We supply small household appliances to several retail brands, which reopen the price with us every year. They want a robot vacuum cleaner for flats with hard floors and thin rugs. Their customers are tired of daily sweeping and won't pay for a machine that maps the home.

It must clean along walls and under low furniture, free itself from corners and stay off stairs. Hair must not stop it. The owner empties the dust by hand without tools, and can change the filter and the battery. It works indoors at 5 to 35 °C, in fine dust. It charges from the 19 V, 0.6 A adapter that we already stock, which has a 5.5 x 2.1 mm barrel plug. The battery must suit IEC 62133-2.

The maker has moulding, turning, press work and assembly in house. Its suppliers cover die casting, sheet metal, extrusion, springs, rubber, converted foam, circuit boards, motors and cells.

| Target | Limit |
|---|---|
| Volume | 60,000 a year |
| Works cost, without adapter | at most €27 |
| Height | at most 80 mm |
| Plan, flexible parts excepted | at most 310 x 310 mm |
| Mass | at most 1.5 kg |
| Run time on one charge | 2 h |
| Mean draw when cleaning | at most 13 W |
| Dust held | 275 ml, 50 g |
| Suction with the inlet shut | at least 550 Pa |
| Travel speed | at least 0.2 m/s |
| Sill or rug edge climbed | 6 mm |
| Push on furniture before it backs off | at most 5 N |
| Knock on the front; hand on the rear rim | 100 N each |

# The design

**What the limits leave**

Two hours at 13 W need 26 Wh. Three 18650 lithium-ion cells in series give 10.89 V x 2.4 Ah = 26.1 Wh and weigh 165 g. A nickel pack would weigh about twice that, and use up all of what I have left under 1.5 kg.

I share the power out as fan 6.6 W, wheels 3, side brushes 2.2 and electronics 0.5, together 12.3 W.

| Choice | Taken | Rejected, and why |
|---|---|---|
| Pick-up | suction, with two side brushes that feed the nozzle | A driven roller: 0.7 W is left, and one small side brush already takes 1.1 W |
| Finding the way | bumper, stair sensors, timed turns | A scanning turret: 20 mm on top of 74 mm breaks the height limit, and the cost aim rules it out |
| Fan | under the bin, its motor standing up into it | see below |

**Fitting fan and bin into 80 mm**

Fan housing (100 mm), bin (118), battery bay (42) and main board (47) in one row need 307 mm. Walls, bumper and its travel add 11, which makes 318 against 310. So the fan goes under the bin.

With a flat bin floor above the motor, everything over it would rise by the motor's 17 mm, to 91 mm. Instead the motor stands in a tower, and the bin has a hollow chimney that drops over it. The filter lies on the chimney. The top stays at 73.6 mm.

The wheels stand outside the bin well, the battery behind it and the main board across the front.

**Wheels that carry, climb and follow**

The centre of mass lies about 17 mm ahead of the axle, and the caster 110 mm ahead. Of 14.7 N, the caster takes 2.3 N and each wheel 6.2 N.

- **Gearing:** a one-start worm on 30 teeth, then 16 on 36, gives 67.5 to 1. The motor turns at 5,400 rpm under load, the wheel at 80 rpm. With a 56 mm tyre that is 0.235 m/s.
- **Torque:** a wheel on a 6 mm edge has a lever of 17.3 mm, so it needs 6.2 x 17.3 = 107 N mm. I expect a peak of 200 N mm. The edge also asks for a friction of 0.79, hence a lugged soft tyre.
- **Teeth:** 200 N mm at the final gear's 14.4 mm radius is 14 N. On teeth of module 0.8, 5 mm wide, that bends them with about 12 MPa.
- **Axle:** a hand on the rim above one wheel puts 106 N on it. The 3.48 mm step of the axle then sees about 197 MPa, so the wire's yield point must be specified well above that.
- **Suspension:** each gearbox swings 11 degrees, which lets the wheel drop 8.8 mm. A spring presses with 4.6 N, less than the wheel's load, so on flat floor the arm rests on its upper stop and the ride height is fixed.

Two ramped runners beside the caster lift the nose on to a sill. The nozzle can rise 3 mm.

**One gear set for four gearboxes**

The cost aim decides this. Wheels and brushes share the same worm and compound gear, so one turned part and one mould serve 240,000 sets a year. The brush's final gear has 28 teeth, which gives 52.5 to 1 and 150 rpm. All four motors are brushed, with no encoders.

The wheels carry weight, so their axles run in bronze bushes in ABS housings. The brush shafts carry little. Their housings are acetal and serve as bearings themselves.

The worm wheel has straight teeth, so that it leaves a simple mould. Its backlash takes up the worm's 5 degree lead.

**Suction from a 66 mm wheel**

At 10,200 rpm the blade tips run at 35 m/s, and ρu² = 1.2 x 35.2² = 1,490 Pa. The target asks for 0.37 of that, which backward-curved blades should reach. The brushless motor is rated at 10.88 W. A soft lip seals the duct against the bin, foam seals the bin against the fan, and a rubber flap keeps dust in when the fan stops.

**Touching furniture, stopping at stairs**

The bumper slides 4 mm on two posts. Two levers push it forward, and their flags cut light barriers, so left, right and head-on hits differ. Each return spring gives 0.8 N at 18 mm from its pivot, and the bumper's slanting wall works against a lever of about 20 mm. That makes 1.4 N for both at rest and about 1.7 N at full travel, plus friction. There two ribs behind the bumper's wall meet the shell, and share the knock with the posts.

Infrared sensors look down at the front and at both sides. The front one is 38 mm ahead of the trailing caster's contact, which is 0.16 s at full speed.

**Pieces and processes**

At 60,000 a year moulds pay for nearly every shape. They ask for even walls, mostly of 1.5 to 2 mm, draft, and snap features that open without slides where possible.

| Pieces | Material | Process |
|---|---|---|
| Base, shell, lid, bumper, covers, wheel gearboxes, hubs, nozzle, fan wheel, power panel, filter frame, bin handle | ABS | injection moulding |
| Bin and its cover | clear ABS | injection moulding, polished tool |
| Lamp window, light guide | PC | injection moulding |
| Brush gearboxes, compound gears, levers, caster fork | acetal | injection moulding |
| Final gears, caster roller | PA6 | injection moulding |
| Tyres, scraper, duct throat | TPE | injection moulding; tyres over their hubs |
| Bumper strip | EPDM | pressed in its curve |
| Seals, exhaust mat, flap, shaft washers | foam, rubber, felt | die cutting |
| Worms | brass C360 | turning |
| Axles, caster stem | steel C10C | cold heading, rolled knurls |
| Springs | stainless 304 | coiling |
| Boards | FR4 | etched and soldered |

Bought: motors, battery pack with protection board and thermistor, sensors, switch, jack, bushes, pins, a clip, bristles, filter medium, plugs and screws.

**Leads that do no harm if swapped**

The leads run round the bin well, and slacken at each swinging gearbox as its wheel drops. Each pin-out has its own plug series or number of ways, so a lead doesn't fit a socket where it would do harm. The charger joins the battery ahead of the switch, so the robot charges while switched off.

**Building and servicing it**

1. Wheel drives, brush drives and fan are built on the bench. The gears are greased before the caps close.
2. Caster, nozzle, sensors and power panel go on the base, then the fan and the drives.
3. The main board follows, then its plugs, the levers and the top shell on six screws.
4. The bumper slides on from the front, and its lower cover holds it.
5. Battery, brushes, bin and lid come last.

The owner lifts off the lid, takes out the bin and presses one latch to open it. The filter pulls off. Two screws free the battery cover.

**Check against the brief**

| Target | Verdict |
|---|---|
| Volume | met for the moulds: at a minute a shot, 60,000 take 1,000 h a year, compound gears in four cavities; assembly hours have to be worked out |
| Cost | not costed, which is due before release; shared gears, brushed motors, acetal bearings and simple sensing serve it |
| Height, plan | met: 73.6 mm; about 277 mm both ways |
| Mass | to be tested; about 1.34 kg estimated, without solder and the boards' components |
| Run time, draw | to be tested; 26.1 / 12.3 = 2.1 h with a new pack, little spare for ageing: below 94% of its capacity it misses 2 h, so it needs 18650 cells of higher capacity |
| Dust held | to be tested with 275 ml and 50 g of dust; about 340 ml gross, 290 with the filter in, only 5% over. If that falls short, bin and top must rise: 2 mm add 20 ml. With bin, chimney, motor tower and top 4 mm lower, only 250 would be left, 25 too few: over the roughly 100 cm² round the chimney, 4 mm make 40 ml |
| Suction | to be tested |
| Speed | to be tested; 0.235 m/s on hard floor at 5,400 rpm, less as the battery runs down: under 0.2 below about 9.3 V, so the motor needs a faster winding |
| 6 mm sill | to be tested; depends on grip |
| Push on furniture | to be tested; 1.7 N at full travel, plus friction. Stopping 1.5 kg from 0.235 m/s in 4 mm takes 10 N on average; the furniture's share has to be worked out, and over 5 N the bumper needs more travel |
| Knock, hand | to be tested |
| Stairs | to be tested; no sensor looks down at the rear, so it may only back up a short way, never further than it has just come forward; the control program must see to that |
| Corners, hair | to be tested |
| Along walls | to be tested; the bristles reach 19 mm past the side |
| 5 to 35 °C, fine dust | to be tested, with the run time at 5 °C |
| Adapter | met: 5.5 x 2.1 mm jack; 12.6 V x 0.5 A + 0.5 W = 6.8 W, or 8.5 W at 80% efficiency, of 11.4 W |
| IEC 62133-2 | to be tested on the bought pack |

Other trade-offs: timed turns drift with floor and battery. Charging at 0.5 A takes about 5 h. The worm needs its grease, since dry it would pass only about half the torque.

design.py (build123d, millimetres) builds the pieces and their assembly, and ends with product, the parts list, where each made piece names the folder of its shop programs. Its other words: bodies: what moves as one, the first standing still; joins: how the copies of a body hold; joints: a tree, each at 0 in the pose drawn; after: joints that move first; holds_by: the pair that keeps a setting, or hand, or load; stops: copies that meet at the end of a range; couples: gears, screws, belts and cables; followers: pushed along until they touch; rolls: how it runs on the floor; springs: their two ends; cables: drawn only; order: each copy with the way it comes from, and how far; show: about six seconds of the product at work; comes_out: pulls right out; along: threaded on before the wire is fixed; bends: pressed aside as the other moves; limbs: a latch, tab or flap that bends as part of its piece; yearly: how many are made in a year; spec: the ratings, loads, sizes and flows of such a product; drives: what moves each axis; tools: tool points with their payload. Part 1 of 3:

FILE: design.py
import math
from collections import namedtuple
from functools import cache

from build123d import *


# The front is -y, the robot's left is +x.
WALL, THIN, RIB = 2, 1.6, 1.2
DRAFT, FINE_DRAFT, SHUT_DRAFT = 1, 0.6, 3  # the last on edges along which cavity and core shut
INSIDE_R, OUTSIDE_R, THIN_R, RIB_R = WALL / 2, 1.5 * WALL, THIN / 2, 0.6  # corners of walls, of thin walls, and roots of ribs
PLAY = 0.2  # running fits of mouldings, on the diameter

# Body
BODY_R, SEAM_Z, FLOOR_Z = 135.7, 36, 13
ROOT_Z, DECK_Z = FLOOR_Z + WALL / 2, FLOOR_Z + WALL
HEEL_R, HEEL_Z = 131, 17  # bevel under the rear wall
FRONT_R, FRONT_Y = 130, 3  # wall behind the bumper
SHOULDER_R, SHOULDER_AT, CORNER_R = 56.5, (143, -57), 2  # the sweeps that end the rear wall
RIM_Z, CREST_R, CREST_Z, BROW_R, LEDGE_Z = 70.6, 105, 73.6, 108.5, 64.5
LIP_H = 1.5  # tongue in the seam
PILLARS, PILLAR_Z, BAY_PILLAR = [(28, -113), (117, -24)], 44, (28, 109)  # six screws from below, two through the battery bay
FLOOR_RIBS, WALL_RIBS = [(0, -62, 0), (46, -72, 90), (-46, -72, 90), (-55, 25, 90)], (-58, -9, 0, 9, 58)
SHELL_RIBS = (-84, -58, -31, -18, 0, 18, 31, 58, 84)
CABLE_GUIDES, COVER_BOSS_Z = [(73.6, 13), (73.6, 50), (87.4, 50)], 23

# Lid
LID_R, LID_Z, LID_GAP, SEAT_Z = 77.4, 70.4, 0.5, 67.3
DISH_R, DISH_RIM_Z, DISH_Z = 37.2, 73.3, 71
LAMP_XS, LAMP_Y, LAMP_SLOT = (-8, 0, 8), -60.5, (12, 4.5)
WINDOW, WINDOW_Z = (25, 15), 68.7  # plate behind the slots
SCOOP_TOP, SCOOP_FOOT, SCOOP_Z = (66, 20.5, 23.8), (72, 9.5, 14.6), 61  # finger recess: y, half width, half length
CATCH_ANGLES, CATCH_W, CATCH_Z, CATCH_BARB = (38, -38, 163, -163), 9.4, 53.5, 1.2  # four sprung catches, which narrow to their tips
CATCH_KEEPER, CATCH_WINDOW = 0.2, (12, 3)  # the keeper's face is the window's edge
BIN_KEEPERS = [(24, -49), (40, 53)]  # ribs that hold the bin down, close to the catches
PIPE_D, PIPE_Z = 3.6, (36.5, 67.3)  # light pipes

# Bumper
BUMPER_R, BUMPER_Y, BUMPER_Z, BUMPER_WALL, BUMPER_EDGE = 137, -2, (11, 70), 3, 0.6
BAND_R, BAND_Z, BAND_END_R, BAND_ANGLE = 112.5, 71.4, 32, 72.7
BEAD_W, BEAD_H, SKIN_INNER_R = 2.4, 1.1, 90
STRIP_Z, STRIP_ANGLE, STRIP_T, STRIP_RIBS = (31, 43.5), 72, 1.7, 85
PANEL_ANGLE, PANEL_SIZE, PANEL_Z, PANEL_DEPTH = 64.5, (47, 7.5), 51.8, 0.15
BUMPER_TRAVEL, GUIDE_AT, GUIDE_D = 4, (37, -98), 6
SKIRT_R, SKIRT_ANGLES, SKIRT_SCREW_R, SKIRT_BOSS_Z = 126, (-52, -20, 20, 52), 131.9, 20  # lower cover
SKID_ANGLES, BUFFER_ANGLES, BUFFER_L, BUFFER_Z = (-68, -34, 0, 34, 68), (-12, 12), 6.5, 47
LEVER_AT, LEVER_Z, LEVER_H, LEVER_PIN, LEVER_HUB = (44, -110), 41, 6, 4, 8
TIP_ANGLE, TIP_R, FLAG_AT, FLAG_L = 30.5, 2.5, (4, 22), 8.6
RETURN_AT, RETURN_SPRING = (62, -112), (5.5, 0.35, 15)  # outside, wire, fitted length

# Gears of all four gearboxes
WORM_M, WORM_D, WORM_L, WORM_WHEEL = 0.6, 7, 12, 30
SPUR_M, PINION, BACKLASH = 0.8, 16, 0.16
WORM_LEAD, WORM_OFFSET = math.pi * WORM_M, (WORM_D + WORM_M * WORM_WHEEL) / 2
GEAR_W, GEAR_ROOM, PINION_END = 5, 0.8, 10.5
DEEP, SHALLOW, MOTOR_GAP, TAIL_EDGE = 11, 5.3, 12.2, 1.5
MOTOR_PLAY, CRUSH, CAN_R = 0.4, 0.04, 0.6  # round the can, what the ribs stand into it, and the corners of its pocket
END_PLAY = 0.6
GEAR_PIN, MOTOR_SHAFT, MOTOR_BOSS, TAIL_BOSS = (2, 18), (2, 17), 6.4, (10, 2.3)
Train = namedtuple("Train", "teeth angle motor_d motor_flat motor_l poles lugs")
WHEEL_TRAIN = Train(36, -12, 24.2, 18.3, 30.5, 8.5, [(-13, 16, 129), (36, -8.6, -90), (58, -8.6, -90)])  # flat-sided size 280 motor, 67.5 to 1
BRUSH_TRAIN = Train(28, -45.25, 20.4, 15.4, 25, 7.5, [(-17.3, 0, 180), (38, 14.9, 90)])  # flat-sided size 130 motor, 52.5 to 1

# Wheels
WHEEL_R, AXLE_Y, ARM_X = 28, 30, 80.5
TYRE_Z, TYRE_T, TYRE_LUGS = (16, 31), 4, 28
AXLE_STEPS, AXLE_Z = [(3.93, 11.3), (3.48, 1.2), (2.93, -5)], 27  # diameter, and the z to which it reaches from under the head
HUB_SEAT, GEAR_SEAT, HUB_D = 3.9, 3.4, 8
BUSH, TIP_BUSH, BUSH_Z = (4, 7, 3), (3, 6, 3), 12.3  # ISO 2795: bore, outside, length
PIVOT, TRUNNION_D, TRUNNION_L, DROP = (45, -9.5), 7, {DEEP: 19, SHALLOW: 16}, 11
ARM_WELL, ARM_WELL_CORNERS, ARM_WELL_Z = (-12, 15, -20.5, 69.5), (5, 9.3), 53.5  # inner, outer, front and rear from the axle
WHEEL_WELL, WHEEL_WELL_X, WHEEL_WELL_Z = (19, 60), 104, 57.8
WHEEL_SPRING, SPRING_SEAT_Z, ARM_STOP_Z = (9, 0.6, 12.5), 46.5, 50
ARM_COVER_HOLES, ARM_COVER_T, ARM_COVER_RIM = [(-17.5, -8.5), (-17.5, 8.5), (21.5, -8.5)], 2.5, 4.6  # from the pivot
TAIL_STOP, TAIL_STOP_Y, ARM_LEAD_Y = (3, 13), AXLE_Y + 51, AXLE_Y + 66.5
ARM_LEAD_HOLE = (9, 7)  # passes the motor's XH plug

# Side brushes
BRUSH_AT, TUFTS, HUB_R, HUB_Z = (85, -67), 6, 11, (6, 13.7)
TUFT_D, TUFT_PRESS, TUFT_ANCHOR, TUFT_ROOT, TUFT_SLOPE = 3, 0.06, (3.5, 0.3, 1.5), (7, 10.4), 15
TUFT_ROWS = [(22, 6.5, 4.3, 2.8), (36, 3.4, 5.9, 2.4), (52, 1.6, 7.7, 1.9), (72, 1.1, 10, 1.5)]  # radius, height, width, thickness
BRUSH_BOX_Z, BRUSH_EARS = 30.5, [(4, 18.4, 78), (-8.2, -16.8, -116)]
BRUSH_SHAFT_D, BRUSH_SQUARE, BRUSH_TIP_Z, RECESS_Z = 8, 5, 9.7, 15.3

# Caster
CASTER_Y, CASTER_R, CASTER_Z, CASTER_TRAIL, THRUST_D = -90, 20, 21.5, 10, 5
ROLLER_R, ROLLER_W, ROLLER_PIN, ROLLER_HOLE, STEM_D, STEM_Z = 9, 12, (2.5, 18), 2.43, 2.85, (16.2, 28.8, 30.5)  # the stem ends 1.5 under the main board
RUNNER_X, RUNNER_Z, RUNNER_YS = 22, 4.5, (-120, -100, -66, -57)  # lift the nose on to a sill that passes under the bumper

# Nozzle and suction duct
DUCT, DUCT_Y, DUCT_Z = (58, 13, 3), -39, 20
NOZZLE_Z, NOZZLE_LIFT, NOZZLE_GUIDE_X, NOZZLE_GUIDE_Z = 5, 3, 38, 18.6
SCRAPER, SCRAPER_Y, THROAT_Z = (72, 1.2), -30.4, 27.8

# Fan
FAN_Y, SUMP_Z, SUMP_EDGE, SUMP_FOOT, SCROLL_Z = 27, 8, 1.5, 0.5, 20.5
SCROLL_R, SCROLL_STEP, TONGUE_ANGLE, OUTLET_X, OUTLET_Y = 39.8, 2.3, 33, 34, 72.5
OUTLET_W = SCROLL_R + 7 * SCROLL_STEP - OUTLET_X
VENTS, VENT_W, VENT_PITCH, FOAM_L = 9, 2.8, 4.2, 38
IMPELLER_R, EYE_R, BLADES, BLADE_WRAP, IMPELLER_Z = 33, 19, 7, 80, (11, 12.2, 18.6, 19.8)
FAN_MOTOR, FAN_SHAFT_D, FAN_HOLES = (28, 17), 3, 17
FAN_SCREWS = [(-35.7, 58), (-40.2, -5), (42.3, -10.7), (59.3, 57)]
TOWER_R, TOWER_Z = 20.5, 48.3

# Dust bin for 275 ml; a plan is radius, half width and front
WELL_PLAN, WELL_Z = (72, 62.5, 51), 27
BIN_PLAN, BIN_WALL, BIN_Z, BIN_FLANGE = (69.1, 57, 48.5), 1.5, 60, 2.6
BIN_COVER_Z, COVER_RIM, BIN_GATE_Y = 63.4, 8, -10
SEAL_T, SEAL_PRESS, SEAL_BEAD = 3, 0.8, 0.7  # a narrow bead presses each foam seal
HINGE_X, HINGE_Y, HINGE_Z, KNUCKLE, COVER_SWING = -60.4, 25, 66.6, (4.2, 4), 268
LATCH_W, LATCH_Z, LATCH_BARB, LATCH_TRAVEL = 14, (44, 66.4, 69), 1, 1.5  # heights of root, barb and head
RISER_Z, CHIMNEY_R, CHIMNEY_Z, COLLAR = 42.5, 22.8, 53.1, (2.5, 3)
FILTER_Y, FILTER_R, FILTER_T, SCREEN_T, FILTER_KEY = 22, 43.5, 5, 0.3, (3, 19.5)
HANDLE_X, HANDLE_Y, HANDLE_Z, HANDLE_L, PIN_HOLE = 44, 9, 67.3, 38, 1.94
GRIP, GRIP_Y = (30, 20.5, 7), -35.25  # recess under the handle, for a finger
EYE_AT = (68.4, -14, 38)  # infrared pair across the bin

# Battery: three 18650 cells
CELL_D, PACK_L, BAY, BAY_Y, BAY_Z, BAY_SCREW_XS = 18.8, 68, (69.4, 38.4), 97, 49.5, (-41.5, 59.8)
PACK_H = CELL_D * (1 + math.sin(math.radians(60)))
POCKET_X, POCKET_Z, BAY_PLUG_X = 53.5, 32, 45.5  # the pack unplugs in a shallow pocket at the bay's left end
BAY_BOARD, BAY_BOARD_Z, BAY_BOARD_SCREWS = (15, 27), 38, [(0, -8.5), (0, 12.5)]
BAY_PADS = [(x, 7) for x in (-4.4, 0, 4.4)]  # plus, thermistor, minus

# Boards
BOARD_T, BOARD, BOARD_Y, BOARD_Z = 1.6, (114, 47.5), -79.25, 32
BOARD_SCREWS, BARRIER_AT = [(52, -61), (26, -98)], (38, -88)
# JST plugs. Each pin-out has a series or a number of ways of its own, so that no lead fits a socket where it would do harm:
# VH for the battery's current, XH for the wheels' bridges, PH for the switched motors and, with three ways, the cliff sensors, ZH for the bin's pair
Series = namedtuple("Series", "name pitch height ends depth shroud")  # height when mated; the header's length past its outer pins, depth and height
VH, XH = Series("VH", 3.96, 16.5, 3.9, 8.5, 9.4), Series("XH", 2.5, 9.8, 4.9, 5.75, 7)
PH, ZH = Series("PH", 2, 8, 3.9, 4.5, 6), Series("ZH", 1.5, 5.6, 3, 3.5, 4.5)
PLUG_KINDS = {"Drive": (XH, 2), "Two-way": (PH, 2), "Three-way": (PH, 3), "Signal": (ZH, 2)}
PLUGS = {  # series, ways, x, y, turn
    "battery": (VH, 3, -51.8, -72.4, 90), "panel": (VH, 4, -39.5, -61, 0),
    "right wheel": (XH, 2, -26, -59.5, 0), "right brush": (PH, 2, -15.5, -59.5, 0), "right cliff": (PH, 3, -53, -83.5, 90),
    "bin emitter": (ZH, 2, -53, -92.5, 90), "fan": (PH, 2, 43.5, -59.5, 0), "left wheel": (XH, 2, 26, -59.5, 0),
    "left brush": (PH, 2, 15.5, -59.5, 0), "left cliff": (PH, 3, 53, -83.5, 90), "bin receiver": (ZH, 2, 53, -92.5, 90),
    "front cliff": (PH, 3, 14, -99, 0)}
CLIFFS = {"front cliff": (0, -118.3, 0), "left cliff": (111, -46, 66), "right cliff": (-111, -46, 114)}
CLIFF_BOARD, CLIFF_Z, CLIFF_SENSOR, CLIFF_SCREW_X = (26, 10), 18.5, (10.2, 5.8, 7), -9.7
CLIFF_CLIPS, CLIFF_PEG = [(0, 1.9), (0, -1.9)], (-4.65, 2.45)  # of the TCRT5000, in holes of 2.5 and 1
CLIFF_PADS = [(11, y) for y in (-2.8, 0, 2.8)]  # pulsed emitter, signal, ground
PORT_ANGLE, PORT_R, PORT, PORT_Z, PORT_FLANGE = 26, 129.3, (28, 21), 25.5, 34.4  # pocket for rocker and jack, which widens upward
ROCKER_X, ROCKER_HOLE = 6, (9, 13)
JACK, JACK_X, JACK_Z, JACK_PINS = (9, 14, 11), -6, 6.5, [(0, -13.8), (0, -7.8), (-4.7, -10.8)]
POWER_BOARD, POWER_Z, POWER_SCREW_Y, POWER_PADS = (14, 30), 19.6, -26.5, [(4.8, -20.6), (4.8, -23.4)]

# Thread-forming screws: thread, head, pilot, clearance hole, boss
Screw = namedtuple("Screw", "d head pilot hole boss")
LARGE, SMALL = Screw(2.9, 5.5, 2.3, 3.3, 6.4), Screw(2.2, 4.2, 1.75, 2.6, 5)

CUT, KEEP, ASIDE = Mode.SUBTRACT, Mode.INTERSECT, Mode.PRIVATE
UP = (Align.CENTER, Align.CENTER, Align.MIN)
SIDES = (1, -1)


# ---------------------------------------------------------------- features that many pieces share

def lean(height, draft=DRAFT):
    return abs(height) * math.tan(math.radians(draft))


def polar(r, angle, centre=(0, 0)):
    return centre[0] + r * math.cos(math.radians(angle)), centre[1] + r * math.sin(math.radians(angle))


def both(*places):
    """Each place, and its mirror image on the right."""
    return [(side * x, *rest) for x, *rest in places for side in SIDES]


def turned(x, y, angle, z=0):
    return Pos(x, y, z) * Rot(0, 0, angle)


def peg(d, root, tip, draft=DRAFT, mode=Mode.ADD):
    """A round boss or cored hole, d across at its tip and wider by the draft at its root."""
    with Locations(Pos(0, 0, root) * Rot(0 if tip > root else 180, 0, 0)):
        if draft:
            Cone(d / 2 + lean(tip - root, draft), d / 2, abs(tip - root), align=UP, mode=mode)
        else:
            Cylinder(d / 2, abs(tip - root), align=UP, mode=mode)


def boss(d, root, tip):
    """A peg as a solid of its own."""
    with BuildPart() as solid:
        peg(d, root, tip)
    return solid.part


def bore(d, z0, z1):
    peg(d, z0, z1, 0, CUT)


def cored(d, mouth, bottom):
    """A deep hole formed by a drafted pin, d across at its bottom."""
    peg(d, mouth, bottom, FINE_DRAFT, CUT)


def lead_in(d, z, way, size=0.4):
    """The chamfer at the mouth of a hole that runs from z in the given way."""
    peg(d - 0.2, z - way * 0.1, z + way * (size + 0.1), 45, CUT)


def tapered(sketch, root, tip, draft=DRAFT):
    """A sketch at the height root, drawn out to tip and narrowing by the draft."""
    solid = Solid.extrude(sketch.face(), (0, 0, abs(tip - root)))
    if draft:
        solid = solid.draft(solid.faces().sort_by(Axis.Z)[1:-1], Plane.XY, draft)
    return Pos(0, 0, root) * (solid if tip > root else solid.mirror(Plane.XY))


def oblong(w, l, r, grow=0):
    with BuildSketch() as plan:
        if r:
            RectangleRounded(w + 2 * grow, l + 2 * grow, r + grow)
        else:
            Rectangle(w + 2 * grow, l + 2 * grow)
    return plan.sketch


def pad(w, l, r, root, tip, draft=DRAFT, mode=Mode.ADD):
    """A block, rib or pocket, w by l with corners r at its tip and wider by the draft at its root."""
    add(tapered(oblong(w, l, r, lean(tip - root, draft)), root, tip, draft), mode=mode)


def spun(*points):
    """A solid of revolution about z through (radius, height) points; a third size rounds that corner."""
    with BuildPart() as body:
        with BuildSketch(Plane.YZ) as section:
            Polygon(*[point[:2] for point in points], align=None)
            for r, z, corner in (point for point in points if len(point) > 2):
                fillet(section.vertices().sort_by_distance((r, z))[0], corner)
        revolve(axis=Axis.Z)
    return body.part


def level(body, z):
    """The edges that lie at the height z."""
    return [edge for edge in body.edges() if all(abs((edge @ t).Z - z) < 0.001 for t in (0, 0.3, 1))]


def rounded(solid, z, r):
    """The solid with its edges at the height z rounded."""
    return solid.fillet(r, level(solid, z))


def footed(part, z, r, way=1):
    """Each wall, rib or boss of the part as it stands on the level z, with a fillet round its foot; with way -1, as it hangs from it."""
    plate = Solid.make_box(400, 400, 40, Plane((-200, -200, z - 20 - 20 * way)))
    stood = [plate.fuse(solid) for solid in part.solids()]
    return [body.fillet(r, [edge for edge in level(body, z) if edge.length < 399]).cut(plate) for body in stood]


def sharp_edges(body, inside, but=()):
    """The sharp edges in inside corners, or else those on outside ones."""
    normals = {}
    for face in body.faces():
        for edge in face.edges():
            normals.setdefault(edge, []).append(face.normal_at(edge @ 0.5))
    return [edge for edge, sides in normals.items() if edge not in but and sides[0].get_angle(sides[-1]) > 30
            and body.solid().is_inside(edge @ 0.5 + (sides[0] - sides[-1]) * 0.02) == inside]


def mirrored(part):
    with BuildPart() as other:
        add(part)
        mirror(about=Plane.XY, mode=Mode.REPLACE)
    return other.part


def ring(outer, inner, height):
    with BuildPart() as body:
        with BuildSketch():
            Circle(outer / 2)
            Circle(inner / 2, mode=CUT)
        extrude(amount=height)
    return body.part


# ---------------------------------------------------------------- outer shape of base and top shell

def radius(feature):
    return math.hypot(feature.center().X, feature.center().Y)


def upright(body, height):
    """The edges at the shoulders that rise by more than height."""
    return [edge for edge in body.edges() if edge.bounding_box().size.Z > height and edge.center().Y < -0.5]


def front_zone(inset, tip):
    """All that lies ahead of the two shoulders, from the seam to the height tip."""
    start = SEAM_Z - math.copysign(3, tip - SEAM_Z)
    with BuildPart() as zone:
        with Locations(*both(SHOULDER_AT)):
            peg(2 * (SHOULDER_R + inset), tip, start, FINE_DRAFT)
        with Locations((0, SHOULDER_AT[1] - 50)):
            pad(2 * SHOULDER_AT[0], 100, 0, start, tip, 0)
    return zone.part


def seam_plan(inset):
    with BuildSketch() as ahead:
        with Locations(*both(SHOULDER_AT)):
            Circle(SHOULDER_R + inset)
        with Locations((0, SHOULDER_AT[1] - 50)):
            Rectangle(2 * SHOULDER_AT[0], 100)
        with Locations((0, FRONT_Y)):
            Circle(FRONT_R - inset, mode=CUT)
    with BuildSketch() as plan:
        with Locations(Rot(0, 0, -90)):
            Circle(BODY_R - inset)
        add(ahead.sketch, mode=CUT)
        if inset < CORNER_R:
            fillet(plan.vertices().group_by(Axis.Y)[-1], CORNER_R - inset)
    return plan.sketch


@cache
def base_body(inset=0):
    """The base as one solid; with an inset, the room inside it."""
    r, bevel, blend = BODY_R - inset, inset * 0.41, [WALL] if inset == WALL else []
    with BuildPart() as relief:
        add(front_zone(inset, FLOOR_Z - 1))
        with Locations((0, FRONT_Y)):
            peg(2 * (FRONT_R - inset - lean(SEAM_Z, FINE_DRAFT)), SEAM_Z + 5, 0, FINE_DRAFT, CUT)
    with BuildPart() as body:
        add(spun((0, FLOOR_Z + inset), (HEEL_R - bevel, FLOOR_Z + inset, *blend), (r - lean(SEAM_Z - HEEL_Z, FINE_DRAFT), HEEL_Z + bevel, *blend),
                 (r, SEAM_Z), (0, SEAM_Z)))
        add(relief.part, mode=CUT)
        if not inset:
            fillet([edge for edge in upright(body, 5) if radius(edge) > BODY_R - 1], CORNER_R)
        if inset == WALL:
            fillet([edge for edge in level(body, DECK_Z) if edge.center().Y < -BODY_R / 2], INSIDE_R)
    return body.part


@cache
def shell_body(inset=0):
    """The top shell as one solid; with an inset, the room inside it."""
    r, rim_r = BODY_R - inset, BODY_R - inset - lean(RIM_Z - SEAM_Z, FINE_DRAFT)
    seat_r, low = LID_R + LID_GAP + inset, SEAT_Z - inset
    with BuildPart() as relief:
        add(front_zone(inset, CREST_Z + 1))
        with Locations((0, FRONT_Y)):
            peg(2 * (FRONT_R - inset - lean(LEDGE_Z - SEAM_Z, FINE_DRAFT)), SEAM_Z - 5, LEDGE_Z - inset, FINE_DRAFT, CUT)
        peg(2 * (BROW_R - inset), SEAM_Z, CREST_Z + 2, FINE_DRAFT, CUT)
    with BuildPart() as body:
        with BuildSketch(Plane.YZ):
            with BuildLine():
                Polyline((CREST_R, CREST_Z - inset), (seat_r + 0.1, LID_Z - inset), (seat_r, low), (0, low), (0, SEAM_Z), (r, SEAM_Z), (rim_r, RIM_Z - inset))
                crown = RadiusArc((rim_r, RIM_Z - inset), (CREST_R, CREST_Z - inset), -300, mode=ASIDE if inset else Mode.ADD)
                if inset:  # two cones under the crown carry the ribs
                    Polyline(crown @ 0, crown @ 0.5, crown @ 1)
            make_face()
        revolve(axis=Axis.Z)
        add(relief.part, mode=CUT)
        if not inset:
            fillet([edge for edge in upright(body, 5) if radius(edge) < BROW_R + 1], 6)
            fillet([edge for edge in upright(body, 5) if radius(edge) > BODY_R - 1], CORNER_R)
            fillet([edge for edge in body.edges() if edge.bounding_box().min.Z > RIM_Z - 0.5 and radius(edge) > CREST_R + 1], 1.2)
            fillet([edge for edge in level(body, LEDGE_Z) if radius(edge) < FRONT_R - FRONT_Y - 2], INSIDE_R)
            fillet(level(body, SEAT_Z), LID_GAP - 0.1)
        if inset == WALL:
            fillet([edge for edge in upright(body, 5) if radius(edge) < BROW_R], 6 + WALL)
            fillet(sharp_edges(body, False, level(body, SEAM_Z)), INSIDE_R)
    return body.part


def bin_plan(plan, grow=0):
    r, half, front = (size + grow for size in plan)
    with BuildSketch() as outline:
        Circle(r)
        with Locations((0, 50 - front / 2)):
            Rectangle(2 * half, 100 + front, mode=KEEP)
        fillet(outline.vertices(), 10 + grow)
    return outline.sketch


def scroll_plan(wall=0):
    """The fan's spiral of four quarter circles and its outlet; with a wall, their outside."""
    centres = [(x * SCROLL_STEP, FAN_Y + y * SCROLL_STEP) for x, y in ((-1, 1), (-1, -1), (1, -1), (1, 1))]
    start = TONGUE_ANGLE + (3 if wall else 0)
    with BuildSketch() as plan:
        with BuildLine():
            arcs = [CenterArc(c, SCROLL_R + wall + 2 * SCROLL_STEP * k, 90 * k + start * (k == 0), 90 - start * (k == 0)) for k, c in enumerate(centres)]
            tongue, mouth = arcs[0] @ 0, arcs[-1] @ 1
            Polyline(mouth, (mouth.X, OUTLET_Y + wall), (OUTLET_X - wall, OUTLET_Y + wall), (OUTLET_X - wall, tongue.Y))
            if wall:
                Line((OUTLET_X - wall, tongue.Y), tongue)
            else:
                TangentArc((OUTLET_X, tongue.Y), tongue, tangent=(0, -1))
        make_face()
        if not wall:
            fillet([*plan.vertices().group_by(Axis.Y)[-1], plan.vertices().sort_by_distance(tongue)[0]], THIN)
    return plan.sketch


def arm_plan(grow, inner_cut, outer_cut):
    """The room round a wheel's gearbox, with its two rear corners cut off."""
    inner, outer, front, rear = (size + math.copysign(grow, size) for size in ARM_WELL)
    with BuildSketch() as plan:
        Polygon((inner, front), (outer, front), (outer, rear - outer_cut), (outer - outer_cut, rear), (inner + inner_cut, rear), (inner, rear - inner_cut), align=None)
        fillet(plan.vertices().group_by(Axis.Y)[0], 6 + grow)
    return plan.sketch


@cache
def wheel_well(wall=0):
    """The room for the left wheel, its gearbox, spring and trunnions; with a wall, its outside."""
    root, corner = FLOOR_Z + wall / 2 if wall else FLOOR_Z - 1, INSIDE_R + wall / 2
    with BuildPart() as well:
        with Locations((WHEEL_WELL_X, AXLE_Y)):
            pad(WHEEL_WELL[0] + 2 * wall, WHEEL_WELL[1] + 2 * wall, 0, root, WHEEL_WELL_Z + wall)
        fillet(well.edges().filter_by(Axis.X).group_by(Axis.Z)[-1], WHEEL_R + wall)
        fillet(sharp_edges(well.part, False, level(well, root)), corner)
        with Locations((ARM_X, AXLE_Y)):
            plan = arm_plan(wall + lean(ARM_WELL_Z + wall - root), ARM_WELL_CORNERS[0] + 0.6 * wall, wall or ARM_WELL_CORNERS[1])
            room = tapered(plan, root, ARM_WELL_Z + wall)
            add(room.fillet(corner, sharp_edges(room, False, level(room, root))))
        with Locations((ARM_X, AXLE_Y - 1.5)):
            pad(11 + 2 * wall, 15 + 2 * wall, 5 + wall, ARM_WELL_Z - 1, SPRING_SEAT_Z + WHEEL_SPRING[2] + wall * 0.9)
        seat = TRUNNION_D + PLAY + 2 * wall
        with BuildPart() as saddle:
            with Locations((ARM_X + (TRUNNION_L[DEEP] - TRUNNION_L[SHALLOW]) / 2, PIVOT_Y)):
                pad(sum(TRUNNION_L.values()) + 2 * (PLAY + wall), seat + 0.1, 0, root, PIVOT_Z + seat / 2)
            fillet(saddle.edges().filter_by(Axis.X).group_by(Axis.Z)[-1], seat / 2)
        if wall:  # runs into the base's rim, and stays clear of the top shell
            add(footed(well.part, DECK_Z, INSIDE_R), mode=Mode.REPLACE)
            rim, clear, lip = BODY_R - 1.5, BODY_R - WALL - 0.4, SEAM_Z + LIP_H
            add(spun((0, FLOOR_Z), (HEEL_R - 1, FLOOR_Z), (rim, HEEL_Z), (rim, lip), (clear, lip), (clear - 0.4, CREST_Z), (0, CREST_Z)), mode=KEEP)
    return well.part


PIVOT_Y, PIVOT_Z = AXLE_Y + PIVOT[0], WHEEL_R + PIVOT[1]
PORT_PLACE = Rot(0, 0, PORT_ANGLE) * Pos(0, PORT_R, 0)
BRUSH_POSTS = [(BRUSH_AT[0] + v, BRUSH_AT[1] + u) for u, v, _ in BRUSH_EARS]
ARM_COVER_SCREWS = both(*[(ARM_X + x, PIVOT_Y + y) for x, y in ARM_COVER_HOLES])
SHELL_SEATS = [*[(*place, PILLAR_Z) for place in PILLARS], (*BAY_PILLAR, BAY_Z + WALL)]
BAY_SCREWS, BAY_PLACE = [(x, BAY_Y) for x in BAY_SCREW_XS], Pos(BAY_PLUG_X, BAY_Y)
CLIFF_PLACES = {name: turned(*place) for name, place in CLIFFS.items()}


def port_notch():
    """The gap in the rear wall and the grooves that the power panel slides into."""
    with BuildPart() as notch, Locations(PORT_PLACE):
        with Locations((0, 5)):
            pad(PORT[0] + 0.3, 8, 0, SEAM_Z + 3, DECK_Z, SHUT_DRAFT)
        with Locations((0, THIN / 2)):
            pad(PORT_FLANGE + 1.2, THIN + PLAY, 0, SEAM_Z, DECK_Z, FINE_DRAFT)
    return notch.part


def tail_stop():
    """The saddle that the left wheel motor's barrel meets when the wheel has dropped."""
    barrel = Pos(ARM_X, PIVOT_Y, PIVOT_Z) * Rot(DROP, 0, 0) * Pos(0, 0, train_places(WHEEL_TRAIN)[1] - PIVOT[1])
    with BuildPart() as stop:
        with Locations((ARM_X, TAIL_STOP_Y)):
            pad(*TAIL_STOP, 0, ARM_WELL_Z + 1, ARM_STOP_Z)
        with Locations(barrel):
            Cylinder((WHEEL_TRAIN.motor_d + MOTOR_PLAY) / 2 + THIN, 60, rotation=(90, 0, 0), mode=CUT)
    return stop.part


def battery_bay(wall=0):
    """The room for the pack, and the pocket for its plug; with a wall, their outside."""
    root = ROOT_Z if wall else FLOOR_Z - 1
    with BuildPart() as bay:
        with Locations((0, BAY_Y)):
            pad(BAY[0] + 2 * wall, BAY[1] + 2 * wall, 2 + wall, root, BAY_Z + wall)
        fillet(level(bay, BAY_Z + wall), INSIDE_R + wall)
        with BuildPart() as pocket, Locations((POCKET_X / 2, BAY_Y)):
            pad(POCKET_X + 2 * wall, BAY[1] + 2 * (wall + lean(BAY_Z - POCKET_Z)), 2 + wall, root, POCKET_Z + wall)
            fillet(level(pocket, POCKET_Z + wall), INSIDE_R + wall / 2)
    return bay.part


def caster_socket(wall=0):
    """The room in which the caster swivels; with a wall, its outside and the boss for the stem."""
    with BuildPart() as socket:
        peg(2 * (CASTER_R + wall), ROOT_Z if wall else FLOOR_Z - 1, CASTER_Z + wall)
        fillet(level(socket, CASTER_Z + wall), INSIDE_R + wall)
        if wall:
            add(footed(socket.part, DECK_Z, INSIDE_R), mode=Mode.REPLACE)
            add(footed(boss(STEM_D + 4, CASTER_Z, STEM_Z[1] - PLAY), CASTER_Z + wall, INSIDE_R))
    return socket.part


def runner():
    nose, front, rear, tail = RUNNER_YS
    with BuildPart() as rib:
        with BuildSketch(Plane.YZ) as side:
            Polygon((nose, ROOT_Z), (nose, FLOOR_Z), (front, RUNNER_Z), (rear, RUNNER_Z), (tail, FLOOR_Z), (tail, ROOT_Z), align=None)
            fillet(side.vertices().group_by(Axis.Y)[0], 6)
        extrude(amount=THIN, both=True)
        with Locations((0, (nose + tail) / 2)):
            pad(THIN - 0.2, tail - nose, 0, ROOT_Z, RUNNER_Z - 0.5, mode=KEEP)
    return rib.part


def sump():
    """The part of the fan's scroll that hangs under the floor, bevelled to slide over a sill."""
    with BuildPart() as bowl:
        add(tapered(scroll_plan(THIN), ROOT_Z, SUMP_Z, FINE_DRAFT))
        chamfer(bowl.faces().sort_by(Axis.Z)[0].edges(), SUMP_EDGE)
    return bowl.part


# ---------------------------------------------------------------- base

@cache
def make_base():
    with BuildPart() as base:
        add(base_body())
        add(base_body(WALL), mode=CUT)
        with BuildSketch(Plane.XY.offset(SEAM_Z)):
            add(seam_plan(1.1))
            add(seam_plan(WALL), mode=CUT)
        extrude(amount=LIP_H)

        # Wheel wells with their cable guides, battery bay, caster socket and brush recesses
        with BuildPart():
            add([wheel_well(WALL), wheel_well(WALL).mirror(Plane.YZ)])
            with Locations(*both(*CABLE_GUIDES)):
                pad(RIB, 6, 0, ARM_WELL_Z + 1, ARM_WELL_Z + WALL + 8.5)
            add(footed(battery_bay(WALL), DECK_Z, INSIDE_R))
            with Locations(*both(BAY_PILLAR)):
                peg(LARGE.boss + 4, BAY_Z + 1, BAY_Z + WALL + 1)
            with Locations(BAY_PLACE), Locations(*BAY_BOARD_SCREWS):
                peg(SMALL.boss, POCKET_Z + 1, BAY_BOARD_Z)
            with Locations((0, CASTER_Y)):
                add(caster_socket(WALL))
            with Locations(*both(BRUSH_AT)):
                peg(2 * (HUB_R + 3), DECK_Z - 0.5, RECESS_Z + WALL, 55)

        # A runner on each side of the caster
        with Locations(*both((RUNNER_X, 0))):
            add(footed(runner(), FLOOR_Z, RIB_R, -1))

        # Fan scroll, suction duct and stiffening ribs
        add(footed(sump(), FLOOR_Z, SUMP_FOOT, -1))
        add(footed(tapered(scroll_plan(THIN), ROOT_Z, SCROLL_Z, FINE_DRAFT), DECK_Z, THIN_R))
        with BuildPart(mode=ASIDE) as duct:
            with Locations(*FAN_SCREWS):
                peg(SMALL.boss, ROOT_Z, SCROLL_Z)
            with Locations((0, DUCT_Y)):
                pad(DUCT[0] + 2 * THIN, DUCT[1] + 2 * THIN, DUCT[2] + THIN, ROOT_Z, DUCT_Z)
            with Locations(*both((NOZZLE_GUIDE_X, DUCT_Y))):
                peg(GUIDE_D + 3.6, ROOT_Z, NOZZLE_GUIDE_Z)
        with BuildPart(mode=ASIDE) as ribs, Locations(*[turned(*place) for place in FLOOR_RIBS]):
            pad(50, RIB, 0, ROOT_Z, DECK_Z + 4)
        add(footed(duct.part, DECK_Z, THIN_R) + footed(ribs.part, DECK_Z, RIB_R))
        with BuildPart():
            with Locations(*[Rot(0, 0, angle) * Pos(0, BODY_R - 4.8) for angle in WALL_RIBS]):
                pad(RIB, 6.6, 0, DECK_Z - 0.2, SEAM_Z - 2, FINE_DRAFT)
            add(base_body(0.5), mode=KEEP)

        # Pillars, posts and bosses
        with BuildPart(mode=ASIDE) as pillars:
            with Locations(*both(*PILLARS)):
                peg(LARGE.boss + 4, ROOT_Z, PILLAR_Z + 1)
            with Locations(*both(*BOARD_SCREWS)):
                peg(LARGE.boss, ROOT_Z, BOARD_Z)
            with Locations(*both(*BRUSH_POSTS)):
                peg(LARGE.boss, ROOT_Z, BRUSH_BOX_Z - THIN)
            with Locations(*ARM_COVER_SCREWS, *BAY_SCREWS, *both(GUIDE_AT)):
                peg(LARGE.boss, ROOT_Z, COVER_BOSS_Z)
            with Locations(*both(LEVER_AT)):
                peg(LEVER_PIN + 3.4, ROOT_Z, LEVER_Z - LEVER_H / 2 - 0.1)
        add(footed(pillars.part, DECK_Z, THIN_R))
        with BuildPart():
            with Locations(*ARM_COVER_SCREWS[-2:]), Locations((0, -LARGE.boss / 2)):  # webs to the wheel wells
                pad(4, 3, 0, ROOT_Z, COVER_BOSS_Z - 0.5)
            with Locations(*both(GUIDE_AT)):
                peg(GUIDE_D, ROOT_Z, BUMPER_Z[0] - PLAY, 0)
            with Locations(*both(LEVER_AT)):  # pivots of the bumper levers
                peg(LEVER_PIN, SEAM_Z, LEVER_Z + 7, FINE_DRAFT)

        # Cradles for the levers' springs, and holders of the cliff sensors, the bin's infrared pair and the power board
        with BuildPart(mode=ASIDE) as holders:
            with Locations(*both((RETURN_AT[0], RETURN_AT[1] + RETURN_SPRING[2]))):
                with Locations((0, THIN / 2 + 0.1)):
                    pad(RETURN_SPRING[0] + 3.4, THIN, 0, ROOT_Z, LEVER_Z + 3, FINE_DRAFT)
                with Locations(*both((RETURN_SPRING[0] / 2 + 0.9, -1))):
                    pad(RIB, 4, 0, ROOT_Z, LEVER_Z + 2.9, FINE_DRAFT)
                with Locations((0, -1)):
                    pad(RIB, 4, 0, ROOT_Z, LEVER_Z - RETURN_SPRING[0] / 2 - 0.1, FINE_DRAFT)
            with Locations(*CLIFF_PLACES.values()):
                pad(CLIFF_SENSOR[0] + 3, CLIFF_SENSOR[1] + 3, 1, ROOT_Z, CLIFF_Z)
                with Locations((CLIFF_SCREW_X, 0)):
                    peg(SMALL.boss, ROOT_Z, CLIFF_Z)
                with Locations((CLIFF_SCREW_X + 2.5, 0)):
                    pad(2, 3, 0, ROOT_Z, CLIFF_Z - 0.5)
            with Locations(*both((EYE_AT[0] - RIB, EYE_AT[1]))):
                pad(2 * RIB, 8, 0, ROOT_Z, EYE_AT[2] + 2, FINE_DRAFT)
            with Locations(PORT_PLACE):
                with Locations((JACK_X, POWER_SCREW_Y)):
                    peg(SMALL.boss, ROOT_Z, POWER_Z)
                with Locations((JACK_X, -2)):
                    pad(POWER_BOARD[0] - 2, RIB, 0, ROOT_Z, POWER_Z)
        add(footed(holders.part, DECK_Z, RIB_R))

        # Posts with the grooves for the power panel
        with BuildPart():
            with Locations(PORT_PLACE), Locations(*both((PORT_FLANGE / 2 + 0.1, 1.1))):
                pad(4.6, 5.6, 0, DECK_Z - 0.2, SEAM_Z - 1, FINE_DRAFT)
            add(base_body(0.5), mode=KEEP)

        # Shrouds that guard the cliff sensors' lenses and shade them
        with Locations(*CLIFF_PLACES.values()):
            pad(CLIFF_SENSOR[0] + 2.6, CLIFF_SENSOR[1] + 2.6, 1.5, ROOT_Z, BUMPER_Z[0])

        # The rooms that open downward, and the holes for their leads
        with BuildPart(mode=CUT):
            add([wheel_well(), wheel_well().mirror(Plane.YZ)])
            with Locations(*both((ARM_X, AXLE_Y))):  # upper stop of the suspension
                peg(3.2, SPRING_SEAT_Z + WHEEL_SPRING[2] + 1, ARM_STOP_Z, mode=CUT)
            add([tail_stop(), tail_stop().mirror(Plane.YZ)], mode=CUT)  # lower stop
            with Locations(*both((ARM_X, ARM_LEAD_Y - 1))):
                pad(*ARM_LEAD_HOLE, 1, ARM_WELL_Z + WALL + 1, ARM_WELL_Z - 1)
            add(battery_bay())
            with Locations(BAY_PLACE):
                with Locations((0, -0.7)):  # passes the plug and its latch
                    pad(13, 10.6, 0.5, POCKET_Z - 1, POCKET_Z + WALL + 0.1)
                with Locations(*BAY_BOARD_SCREWS):
                    peg(SMALL.pilot - 0.1, BAY_BOARD_Z + 1, POCKET_Z - 1, FINE_DRAFT)
            with Locations((0, CASTER_Y)):
                add(caster_socket())
                peg(STEM_D + PLAY, CASTER_Z - 1, STEM_Z[1], FINE_DRAFT)
                peg(STEM_D + 0.1, CASTER_Z - 0.1, CASTER_Z + 0.35, 45)
            with Locations(*both(BRUSH_AT)):
                peg(2 * (HUB_R + 2), FLOOR_Z - 1, RECESS_Z, 55)
                peg(BRUSH_SHAFT_D + 3 + 2 * PLAY, FLOOR_Z, RECESS_Z + 3, 0)
                peg(BRUSH_SHAFT_D + 3 + PLAY, RECESS_Z + WALL + 0.1, RECESS_Z + WALL - 0.5, 45)

        # Air ways, and openings for the sensors and the power panel
        with BuildPart(mode=CUT):
            add(rounded(tapered(scroll_plan(), SCROLL_Z + 0.1, SUMP_Z + WALL, FINE_DRAFT), SUMP_Z + WALL, THIN_R))
            with Locations(*[(OUTLET_X + OUTLET_W / 2, OUTLET_Y - VENT_W - k * VENT_PITCH) for k in range(VENTS)]):
                pad(OUTLET_W - 3, VENT_W, 1, SUMP_Z - 1, SUMP_Z + WALL + 1)
            with Locations((0, DUCT_Y)):
                pad(*DUCT, FLOOR_Z - 1, DUCT_Z + 0.1)
            with Locations(*both((NOZZLE_GUIDE_X, DUCT_Y))):
                peg(GUIDE_D + 0.4, FLOOR_Z - 1, NOZZLE_GUIDE_Z + 0.1)
            with Locations(*CLIFF_PLACES.values()):
                pad(CLIFF_SENSOR[0] + 0.4, CLIFF_SENSOR[1] + 0.4, 0.3, BUMPER_Z[0] - 1, CLIFF_Z + 0.1)
            with Locations(*both((EYE_AT[0] - 1, *EYE_AT[1:]))):
                Cylinder(1.52, 4, rotation=(0, 90, 0))
                pad(4, 3.04, 0, 3, 0, 3)
            add(port_notch())

        # Screw holes and cores
        with BuildPart(mode=CUT):
            with Locations(*both(*PILLARS)):
                peg(LARGE.head + 1.3, FLOOR_Z - 1, PILLAR_Z - WALL)
            for *place, seat in SHELL_SEATS:
                with Locations(*both(place)):
                    peg(LARGE.hole, seat - 3, seat + 1, 0)
                    peg(LARGE.boss + 0.4, seat + 2, seat, 10)
            for places, top in ((BOARD_SCREWS, BOARD_Z), (BRUSH_POSTS, BRUSH_BOX_Z - THIN)):
                with Locations(*both(*places)):
                    peg(LARGE.pilot - 0.1, top + 1, top - 9, FINE_DRAFT)
                    peg(LARGE.d + 0.3, FLOOR_Z - 1, top - 9 - THIN)
            with Locations(*ARM_COVER_SCREWS, *BAY_SCREWS, *both(GUIDE_AT)):
                peg(LARGE.pilot - 0.1, SUMP_Z, COVER_BOSS_Z - 1.5, FINE_DRAFT)
            with Locations(*FAN_SCREWS, PORT_PLACE * Pos(JACK_X, POWER_SCREW_Y)):
                peg(SMALL.pilot - 0.1, SCROLL_Z + 1, FLOOR_Z + 1.1, FINE_DRAFT)
            with Locations(*[place * Pos(CLIFF_SCREW_X, 0) for place in CLIFF_PLACES.values()]):
                peg(SMALL.pilot - 0.1, CLIFF_Z + 1, FLOOR_Z - 1, FINE_DRAFT)
            with Locations(*both(LEVER_AT)):
                peg(LEVER_PIN, FLOOR_Z - 1, SEAM_Z - 0.5)
    return base.part


def cover_holes(places, thickness):
    with Locations(*places):
        bore(LARGE.hole, -thickness - 1, 1)
        peg(LARGE.d, -thickness - 0.1, -thickness + 1.4, 45, CUT)


@cache
def make_left_arm_cover():
    """Closes a wheel well and caps its trunnions. The wheel's load presses the inner one down, between two screws."""
    (inner, front), (_, rear), (outer, _) = ARM_COVER_HOLES
    rim, side, tail = ARM_COVER_RIM, ARM_WELL[0] - WALL, ARM_WELL[3] - PIVOT[0] + 1.5
    with BuildPart() as cover:
        with BuildSketch() as plan:
            Polygon((inner - rim, front - rim), (outer + rim, front - rim), (outer + rim, -3), (16.5, 12.5), (3, tail), (side + 5, tail),
                    (side, tail - 5), (side, rear + rim), (inner - rim, rear + rim), align=None)
            fillet(plan.vertices(), 2)
        extrude(amount=-ARM_COVER_T)
        chamfer(cover.faces().sort_by(Axis.Z)[0].edges(), 0.5)
        with Locations((TRUNNION_L[DEEP] - 1.6, 0), (1.6 - TRUNNION_L[SHALLOW], 0)):
            pad(3, TRUNNION_D - 0.2, 0, -1, PIVOT_Z - FLOOR_Z - 1.5)
        with Locations((0, 0, PIVOT_Z - FLOOR_Z)):
            Cylinder((TRUNNION_D + PLAY) / 2, 50, rotation=(0, 90, 0), mode=CUT)
        cover_holes(ARM_COVER_HOLES, ARM_COVER_T)
    return cover.part


@cache
def make_right_arm_cover():
    with BuildPart() as cover:
        add(make_left_arm_cover())
        mirror(about=Plane.YZ, mode=Mode.REPLACE)
    return cover.part

@cache
def make_battery_cover():
    length, middle = POCKET_X + BAY[0] / 2, (POCKET_X - BAY[0] / 2) / 2
    with BuildPart() as cover:
        with BuildSketch():
            with Locations((middle, 0)):
                RectangleRounded(length + 6, BAY[1] + 6, 4)
            with Locations((sum(BAY_SCREW_XS) / 2, 0)):
                RectangleRounded(BAY_SCREW_XS[1] - BAY_SCREW_XS[0] + 10, 14, 4)
        extrude(amount=-WALL)
        chamfer(cover.faces().sort_by(Axis.Z)[0].edges(), 0.5)
        with Locations(*[(middle, side * (BAY[1] / 2 - 0.3)) for side in SIDES]):
            pad(length - 6, RIB, 0, -1, 4.5)
        pad(BAY[0] - 4, RIB, 0, -1, 4.5)
        cover_holes([(x, 0) for x in BAY_SCREW_XS], WALL)
    return cover.part


def port_plan(inset, r):
    """The gap in the side wall, seen from outside and made smaller by inset."""
    with BuildSketch() as plan:
        Trapezoid(PORT[0] + 2 * (lean(PORT[1], SHUT_DRAFT) - inset), PORT[1] - 2 * inset, 90 - SHUT_DRAFT, rotation=180)
        fillet(plan.vertices(), r)
    return plan.sketch


@cache
def make_power_panel():
    """The pocket in the side wall, its face along z."""
    with BuildPart() as panel:
        pad(PORT_FLANGE, PORT[1], 0, 0, THIN, 0)
        add(tapered(port_plan(0.05, 0.5), 1, 7))
        with Locations((0, 0, -PORT_R)):
            Cylinder(BODY_R - 0.4, 30, rotation=(90, 0, 0), mode=KEEP)
        add(rounded(tapered(port_plan(1.7, 1), 8, THIN), THIN, RIB_R), mode=CUT)
        with Locations((-ROCKER_X, 0)):
            pad(*ROCKER_HOLE, 0, -1, 3, 0, CUT)
        with Locations((-JACK_X, POWER_Z + BOARD_T + JACK_Z - PORT_Z)):
            bore(7, -1, 3)  # passes the 5.5 x 2.1 barrel plug

        # A hood that steadies the jack against the plug
        with BuildPart(), Locations((-JACK_X, POWER_Z + BOARD_T + JACK[2] + 0.15 - PORT_Z)):
            with Locations((0, RIB - 4.5)):
                pad(JACK[0] + 0.3 + 2 * RIB, 9, 0, 0.5, -3)
            with Locations((0, -5)):
                pad(JACK[0] + 0.3, 10, 0, -4, 1, mode=CUT)
    return panel.part


# ---------------------------------------------------------------- top shell and lid

def scoop(wall=0):
    """The finger recess behind the lid; with a wall, its outside."""
    with BuildPart() as recess:
        for (y, half, length), z in ((SCOOP_FOOT, SCOOP_Z - wall), (SCOOP_TOP, CREST_Z)):
            with BuildSketch(Plane.XY.offset(z)):
                with Locations((0, y)):
                    Ellipse(half + wall * (0.5 if z < SEAT_Z else 1.4), length + wall * (0.8 if z < SEAT_Z else 1.1))
        loft(ruled=True)
        if wall:
            add(shell_body(wall / 2), mode=KEEP)
    return recess.part


CATCHES = [Rot(0, 0, angle) * Pos(0, LID_R) for angle in CATCH_ANGLES]


def wall_windows():
    """Notches for the bumper levers, and for the infrared beam across the bin."""
    with BuildPart() as windows:
        with Locations(*[turned(0, FRONT_Y, side * 28) * Pos(0, 1.5 - FRONT_R) for side in SIDES]):
            pad(28, 5, 0, SEAM_Z, LEVER_Z + 4.5, 3)
        with Locations(*both((WELL_PLAN[1] + 1.2, EYE_AT[1]))):
            pad(3.4, 6, 0, WELL_Z - WALL, EYE_AT[2] + 3, 3)
    return windows.part


@cache
def make_top_shell():
    deck, roofs = SEAT_Z - WALL, (LEDGE_Z, LEDGE_Z, CREST_Z - 0.8)
    with BuildPart() as shell:
        add(shell_body())
        add(shell_body(WALL), mode=CUT)
        with BuildSketch(Plane.XY.offset(SEAM_Z)):
            add(seam_plan(0.95))
        extrude(amount=LIP_H + 0.3, mode=CUT)

        # Ribs down the wall and under the top, screw bosses, keepers of the bumper levers and springs
        with BuildPart():
            with Locations(*[Rot(0, 0, angle) * Pos(0, 107) for angle in SHELL_RIBS]):
                pad(RIB - 0.4, 56, 0, CREST_Z, SEAM_Z + 3, FINE_DRAFT)
            peg(2 * (BODY_R - 6), SEAM_Z, deck + 0.8, FINE_DRAFT, CUT)
            for (*place, seat), roof in zip(SHELL_SEATS, roofs):
                with Locations(*both(place)):
                    peg(LARGE.boss, roof - 1, seat, FINE_DRAFT)
            with Locations(*both(LEVER_AT)):
                peg(LEVER_PIN + 3, LEDGE_Z - 1, LEVER_Z + LEVER_H / 2 + 0.3, FINE_DRAFT)
            with Locations(*both((RETURN_AT[0], RETURN_AT[1] + RETURN_SPRING[2] - 2))):
                pad(RIB, 4, 0, LEDGE_Z - 1, LEVER_Z + 3.1, FINE_DRAFT)
            add(shell_body(WALL / 2), mode=KEEP)
        fillet(shell.edges(Select.NEW), RIB_R)
        for (*place, seat), roof in zip(SHELL_SEATS, roofs):
            with Locations(*both(place)):
                cored(LARGE.pilot - 0.28, seat - 1, roof - WALL)
        with Locations(*both(LEVER_AT)):
            peg(LEVER_PIN + 0.1, LEVER_Z, LEDGE_Z - WALL, FINE_DRAFT, CUT)

        # Wall of the finger recess
        add(scoop(WALL))

        # Bin well, with the tower that guards the fan motor
        well = tapered(bin_plan(WELL_PLAN, WALL + lean(deck + 1 - WELL_Z)), deck + 1, WELL_Z - WALL)
        add(footed(rounded(well, WELL_Z - WALL, OUTSIDE_R), deck, INSIDE_R, -1))
        add(rounded(tapered(bin_plan(WELL_PLAN, lean(SEAT_Z + 1 - WELL_Z)), SEAT_Z + 1, WELL_Z), WELL_Z, INSIDE_R), mode=CUT)
        with Locations((0, BIN_GATE_Y)):  # clears the bin's gate
            peg(8, WELL_Z + 1, WELL_Z - 0.7, 30, CUT)
        with Locations((0, FAN_Y)):
            add(footed(boss(2 * TOWER_R, WELL_Z - 1, TOWER_Z), WELL_Z, THIN_R))
        with BuildPart(mode=CUT) as room, Locations((0, FAN_Y)):
            peg(2 * (TOWER_R - THIN), WELL_Z - WALL - 1, TOWER_Z - THIN)
            fillet(level(room, TOWER_Z - THIN), THIN_R)
        with BuildSketch(Plane.XY.offset(TOWER_Z - 2 * THIN)):
            with Locations((0, FAN_Y)):
                Circle(TOWER_R - 4.5)
                with GridLocations(5, 1, 6, 1):
                    Rectangle(RIB, 2 * TOWER_R, mode=CUT)
        extrude(amount=3 * THIN, mode=CUT)
        with Locations((0, DUCT_Y)):
            pad(DUCT[0] + 6.6, DUCT[1] + 6.6, DUCT[2] + 3.3, WELL_Z - WALL - 1, WELL_Z + 0.5, mode=CUT)

        # Finger recess
        add(scoop(), mode=CUT)

        # Keepers and windows for the lid's catches, holes for the light pipes
        with Locations(*CATCHES):
            with Locations((0, CATCH_KEEPER + 0.7 + lean(deck - CATCH_Z, FINE_DRAFT))):
                pad(CATCH_WINDOW[0] - 1, 1.4, 0, deck + 1, CATCH_Z, FINE_DRAFT)
            with Locations((0, CATCH_KEEPER - CATCH_WINDOW[1] / 2)):
                pad(*CATCH_WINDOW, 0, SEAT_Z + LID_GAP, deck - 0.5, 0, CUT)
        add(wall_windows(), mode=CUT)
        with Locations(*[(x, LAMP_Y) for x in LAMP_XS]):
            bore(PIPE_D + 0.6, deck - 1, SEAT_Z + 1)
    return shell.part


def lid_skin(drop):
    """The lid's domed and dished top, lowered by drop, over a flat bottom."""
    r = LID_R - (1.4 if drop else 0)
    with BuildPart() as skin:
        with BuildSketch(Plane.XZ) as section:
            with BuildLine():
                Polyline((0, DISH_Z - drop), (0, SEAT_Z - drop), (r + 0.06, SEAT_Z - drop), (r, LID_Z - drop))
                RadiusArc((r, LID_Z - drop), (DISH_R, DISH_RIM_Z - drop), -700)
                TangentArc((0, DISH_Z - drop), (DISH_R, DISH_RIM_Z - drop), tangent=(1, 0))
            make_face()
            if not drop:
                fillet(section.vertices().group_by(Axis.X)[-2], 0.6)
        revolve(axis=Axis.Z)
    return skin.part


@cache
def make_lid():
    with BuildPart() as window_seat:
        pad(*WINDOW, 2, WINDOW_Z + 2.1, WINDOW_Z)
        pad(WINDOW[0] - 2 * RIB, WINDOW[1] - 2 * RIB, 0.8, WINDOW_Z - 1, WINDOW_Z + 3, mode=CUT)
    with BuildPart() as lid:
        add(lid_skin(0))
        add(lid_skin(WALL), mode=CUT)
        with Locations((0, LAMP_Y)):
            add(window_seat.part)
        with Locations(*[(x, LAMP_Y) for x in LAMP_XS]):
            pad(LAMP_SLOT[1] - 0.6, LAMP_SLOT[0] - 0.6, 1.9, DISH_RIM_Z, WINDOW_Z - 0.5, 6, CUT)

        # Catches, whose barbs hold on a slope of 35 degrees and let go on one of 55, and ribs that hold the bin down
        with BuildPart(mode=ASIDE) as catch:
            with BuildSketch(Plane.YZ):
                Polygon((-1.45, SEAT_Z + 1.5), (-1.1, CATCH_Z - 4), (0, CATCH_Z - 4), (CATCH_BARB, CATCH_Z - 1.5), (CATCH_BARB, CATCH_Z - 1),
                        (0.75, CATCH_Z - 0.35), (0.07, CATCH_Z + 0.12), (-0.15, SEAT_Z + 1.5), align=None)
            extrude(amount=CATCH_W, both=True)
            pad(CATCH_W - 2 * lean(SEAT_Z - CATCH_Z + 4.2, SHUT_DRAFT), 6, 0, LID_Z, CATCH_Z - 4.2, SHUT_DRAFT, KEEP)
        with Locations(*CATCHES):
            add(catch.part)
        with Locations(*both(*BIN_KEEPERS)):
            pad(8, 1.4, 0, LID_Z + 0.5, BIN_COVER_Z + BIN_WALL)
    return lid.part


@cache
def make_lamp_window():
    """Three lenses on one plate, bonded under the lid."""
    with BuildPart() as window:
        pad(*WINDOW, 2, 0, -1)
        with Locations(*[(x, 0) for x in LAMP_XS]):
            pad(LAMP_SLOT[1] - 0.9, LAMP_SLOT[0] - 0.9, 1.75, -0.5, 2.4)
        fillet(window.edges().group_by(Axis.Z)[-1], 1.2)
    return window.part


@cache
def make_light_guide():
    """Three pipes along y from the lamps to the lid."""
    length, collar = PIPE_Z[1] - PIPE_Z[0], SEAT_Z - WALL - PIPE_Z[0]
    with BuildPart() as guide:
        with Locations(*[Pos(x, 0) * Rot(-90, 0, 0) for x in LAMP_XS]):
            peg(PIPE_D, 0, length, 0)
        with Locations((0, collar - 1)):
            pad(26, 1.9, 0, 0, 2.6)
            pad(26, 1.9, 0, 0, -2.6)
    return guide.part


# ---------------------------------------------------------------- bumper

def bumper_r(z):
    return BUMPER_R + lean(BUMPER_Z[1] - z, FINE_DRAFT)


def bumper_skin(grow):
    """The bumper's wall and top band as a full round, larger or smaller by grow."""
    low, top = BUMPER_Z
    slope = (BAND_Z - top) / (BUMPER_R - BAND_R)
    with BuildPart() as skin:
        with BuildSketch(Plane.YZ) as section:
            Polygon((SKIN_INNER_R, low), (bumper_r(low) + grow, low), (BUMPER_R + grow, top + grow),
                    (SKIN_INNER_R, top + grow + slope * (BUMPER_R - SKIN_INNER_R)), align=None)
            fillet(section.vertices().group_by(Axis.X)[-2], max(1.5 + grow, 0.5))
        revolve(axis=Axis.Z)
    return skin.part


def bumper_plan(inset):
    """The band's inner edge, which sweeps out to the rim at both ends."""
    centre = polar(BAND_R + BAND_END_R, BAND_ANGLE - 90)
    joint, end = polar(BAND_R + inset, BAND_ANGLE - 90), polar(BAND_END_R - inset, 80, centre)
    with BuildSketch() as plan:
        with BuildLine():
            RadiusArc((-joint[0], joint[1]), joint, -(BAND_R + inset))
            for side in SIDES:
                RadiusArc((side * joint[0], joint[1]), (side * end[0], end[1]), side * (BAND_END_R - inset))
            Polyline(end, (end[0], -150), (-end[0], -150), (-end[0], end[1]))
        make_face()
    return plan.sketch


SKIRT_SCREWS = [polar(SKIRT_SCREW_R, angle - 90) for angle in SKIRT_ANGLES]
SKIRT_Z = BUMPER_Z[0] + THIN


@cache
def make_bumper():
    low, top = BUMPER_Z[0] - 1, BAND_Z + 3
    with BuildPart() as field:
        add(tapered(bumper_plan(BEAD_W), top, low, FINE_DRAFT))
        add(bumper_skin(0), mode=CUT)
    with BuildPart() as panels:
        for side in SIDES:
            with BuildSketch(Plane(origin=(0, 0, PANEL_Z), z_dir=(*polar(1, side * PANEL_ANGLE - 90), 0), x_dir=(*polar(1, side * PANEL_ANGLE), 0)).offset(120)):
                SlotOverall(*PANEL_SIZE)
            extrude(amount=25)
        add(bumper_skin(-PANEL_DEPTH), mode=CUT)
    with BuildPart() as bumper:
        add(bumper_skin(BEAD_H))
        add(tapered(bumper_plan(-lean(top - low, FINE_DRAFT)), low, top, FINE_DRAFT), mode=KEEP)
        add(field.part, mode=CUT)
        crown = bumper_skin(BEAD_H).shell()
        fillet([edge for edge in bumper.edges() if edge.length > BEAD_W + 1 and all(crown.distance_to(edge @ t) < 0.01 for t in (0.1, 0.9))], 0.9)
        add(panels.part, mode=CUT)
        add(bumper_skin(-BUMPER_WALL), mode=CUT)
        heel = bumper_r(BUMPER_Z[0] + BUMPER_EDGE) - BUMPER_EDGE
        add(spun((heel - 1, low), (heel + 3, low), (heel + 3, low + 4)), mode=CUT)

        # Bosses for the lower cover, and skids that ride on the top shell
        with Locations(*[Rot(0, 0, angle) * Pos(0, -SKIRT_SCREW_R) for angle in SKIRT_ANGLES]):
            with Locations((0, -0.7)):
                pad(SMALL.boss - 0.4, SMALL.boss + 0.6, 1.8, SKIRT_BOSS_Z, SKIRT_Z)
            cored(SMALL.pilot - 0.05, SKIRT_Z - 1, SKIRT_BOSS_Z - 1.2)
        with Locations(*[Rot(0, 0, angle) * Pos(0, -122) for angle in SKID_ANGLES]):
            pad(RIB, 5, 0, BUMPER_Z[1] - 0.5, LEDGE_Z + 0.3)

        # Buffers that meet the top shell at the end of the travel, and take a high knock
        reach = FRONT_R - lean(BUFFER_Z - SEAM_Z, FINE_DRAFT) + BUFFER_L / 2
        with Locations(*[turned(0, FRONT_Y - BUMPER_Y - BUMPER_TRAVEL, angle) * Pos(0, -reach) for angle in BUFFER_ANGLES]):
            pad(THIN, BUFFER_L, 0, BUMPER_Z[1] - 1.5, BUFFER_Z, FINE_DRAFT)
    return bumper.part


@cache
def make_strip():
    step = 2 * STRIP_ANGLE / STRIP_RIBS
    back, face = bumper_r(STRIP_Z[1]) - 0.1, bumper_r(STRIP_Z[0]) + STRIP_T
    at = lambda r, k: polar(r, k * step - STRIP_ANGLE - 90)
    with BuildPart() as strip:
        with BuildSketch(Plane.XY.offset(STRIP_Z[0])):
            with BuildLine():
                for k in range(STRIP_RIBS):
                    ThreePointArc(at(face - 0.6, k), at(face, k + 0.5), at(face - 0.6, k + 1))
                for k in (0, STRIP_RIBS):
                    Line(at(face - 0.6, k), at(back, k))
                ThreePointArc(at(back, 0), at(back, STRIP_RIBS / 2), at(back, STRIP_RIBS))
            make_face()
        extrude(amount=STRIP_Z[1] - STRIP_Z[0], dir=(0, 0, 1))
        add(bumper_skin(0), mode=CUT)
    return strip.part


@cache
def make_bumper_cover():
    """Closes the gap under the bumper, and guides it by two slotted arms."""
    x, y = GUIDE_AT[0], GUIDE_AT[1] - BUMPER_Y
    with BuildPart() as cover:
        with BuildSketch(Plane.XY.offset(BUMPER_Z[0])):
            Circle(bumper_r(SKIRT_Z) - BUMPER_WALL - 0.15)
            Circle(SKIRT_R, mode=CUT)
            with Locations((0, -100)):
                Rectangle(300, 120, mode=KEEP)
            with Locations(*both((x, y - 13))):
                SlotCenterToCenter(26, GUIDE_D + 6, rotation=90)
            Circle(bumper_r(SKIRT_Z) - BUMPER_WALL - 0.15, mode=KEEP)
            with Locations(*both((x, y - BUMPER_TRAVEL / 2))):
                SlotOverall(BUMPER_TRAVEL + GUIDE_D + 0.1, GUIDE_D + 0.5, rotation=90, mode=CUT)
            with Locations(*SKIRT_SCREWS):
                Circle(SMALL.hole / 2, mode=CUT)
        extrude(amount=THIN)
    return cover.part
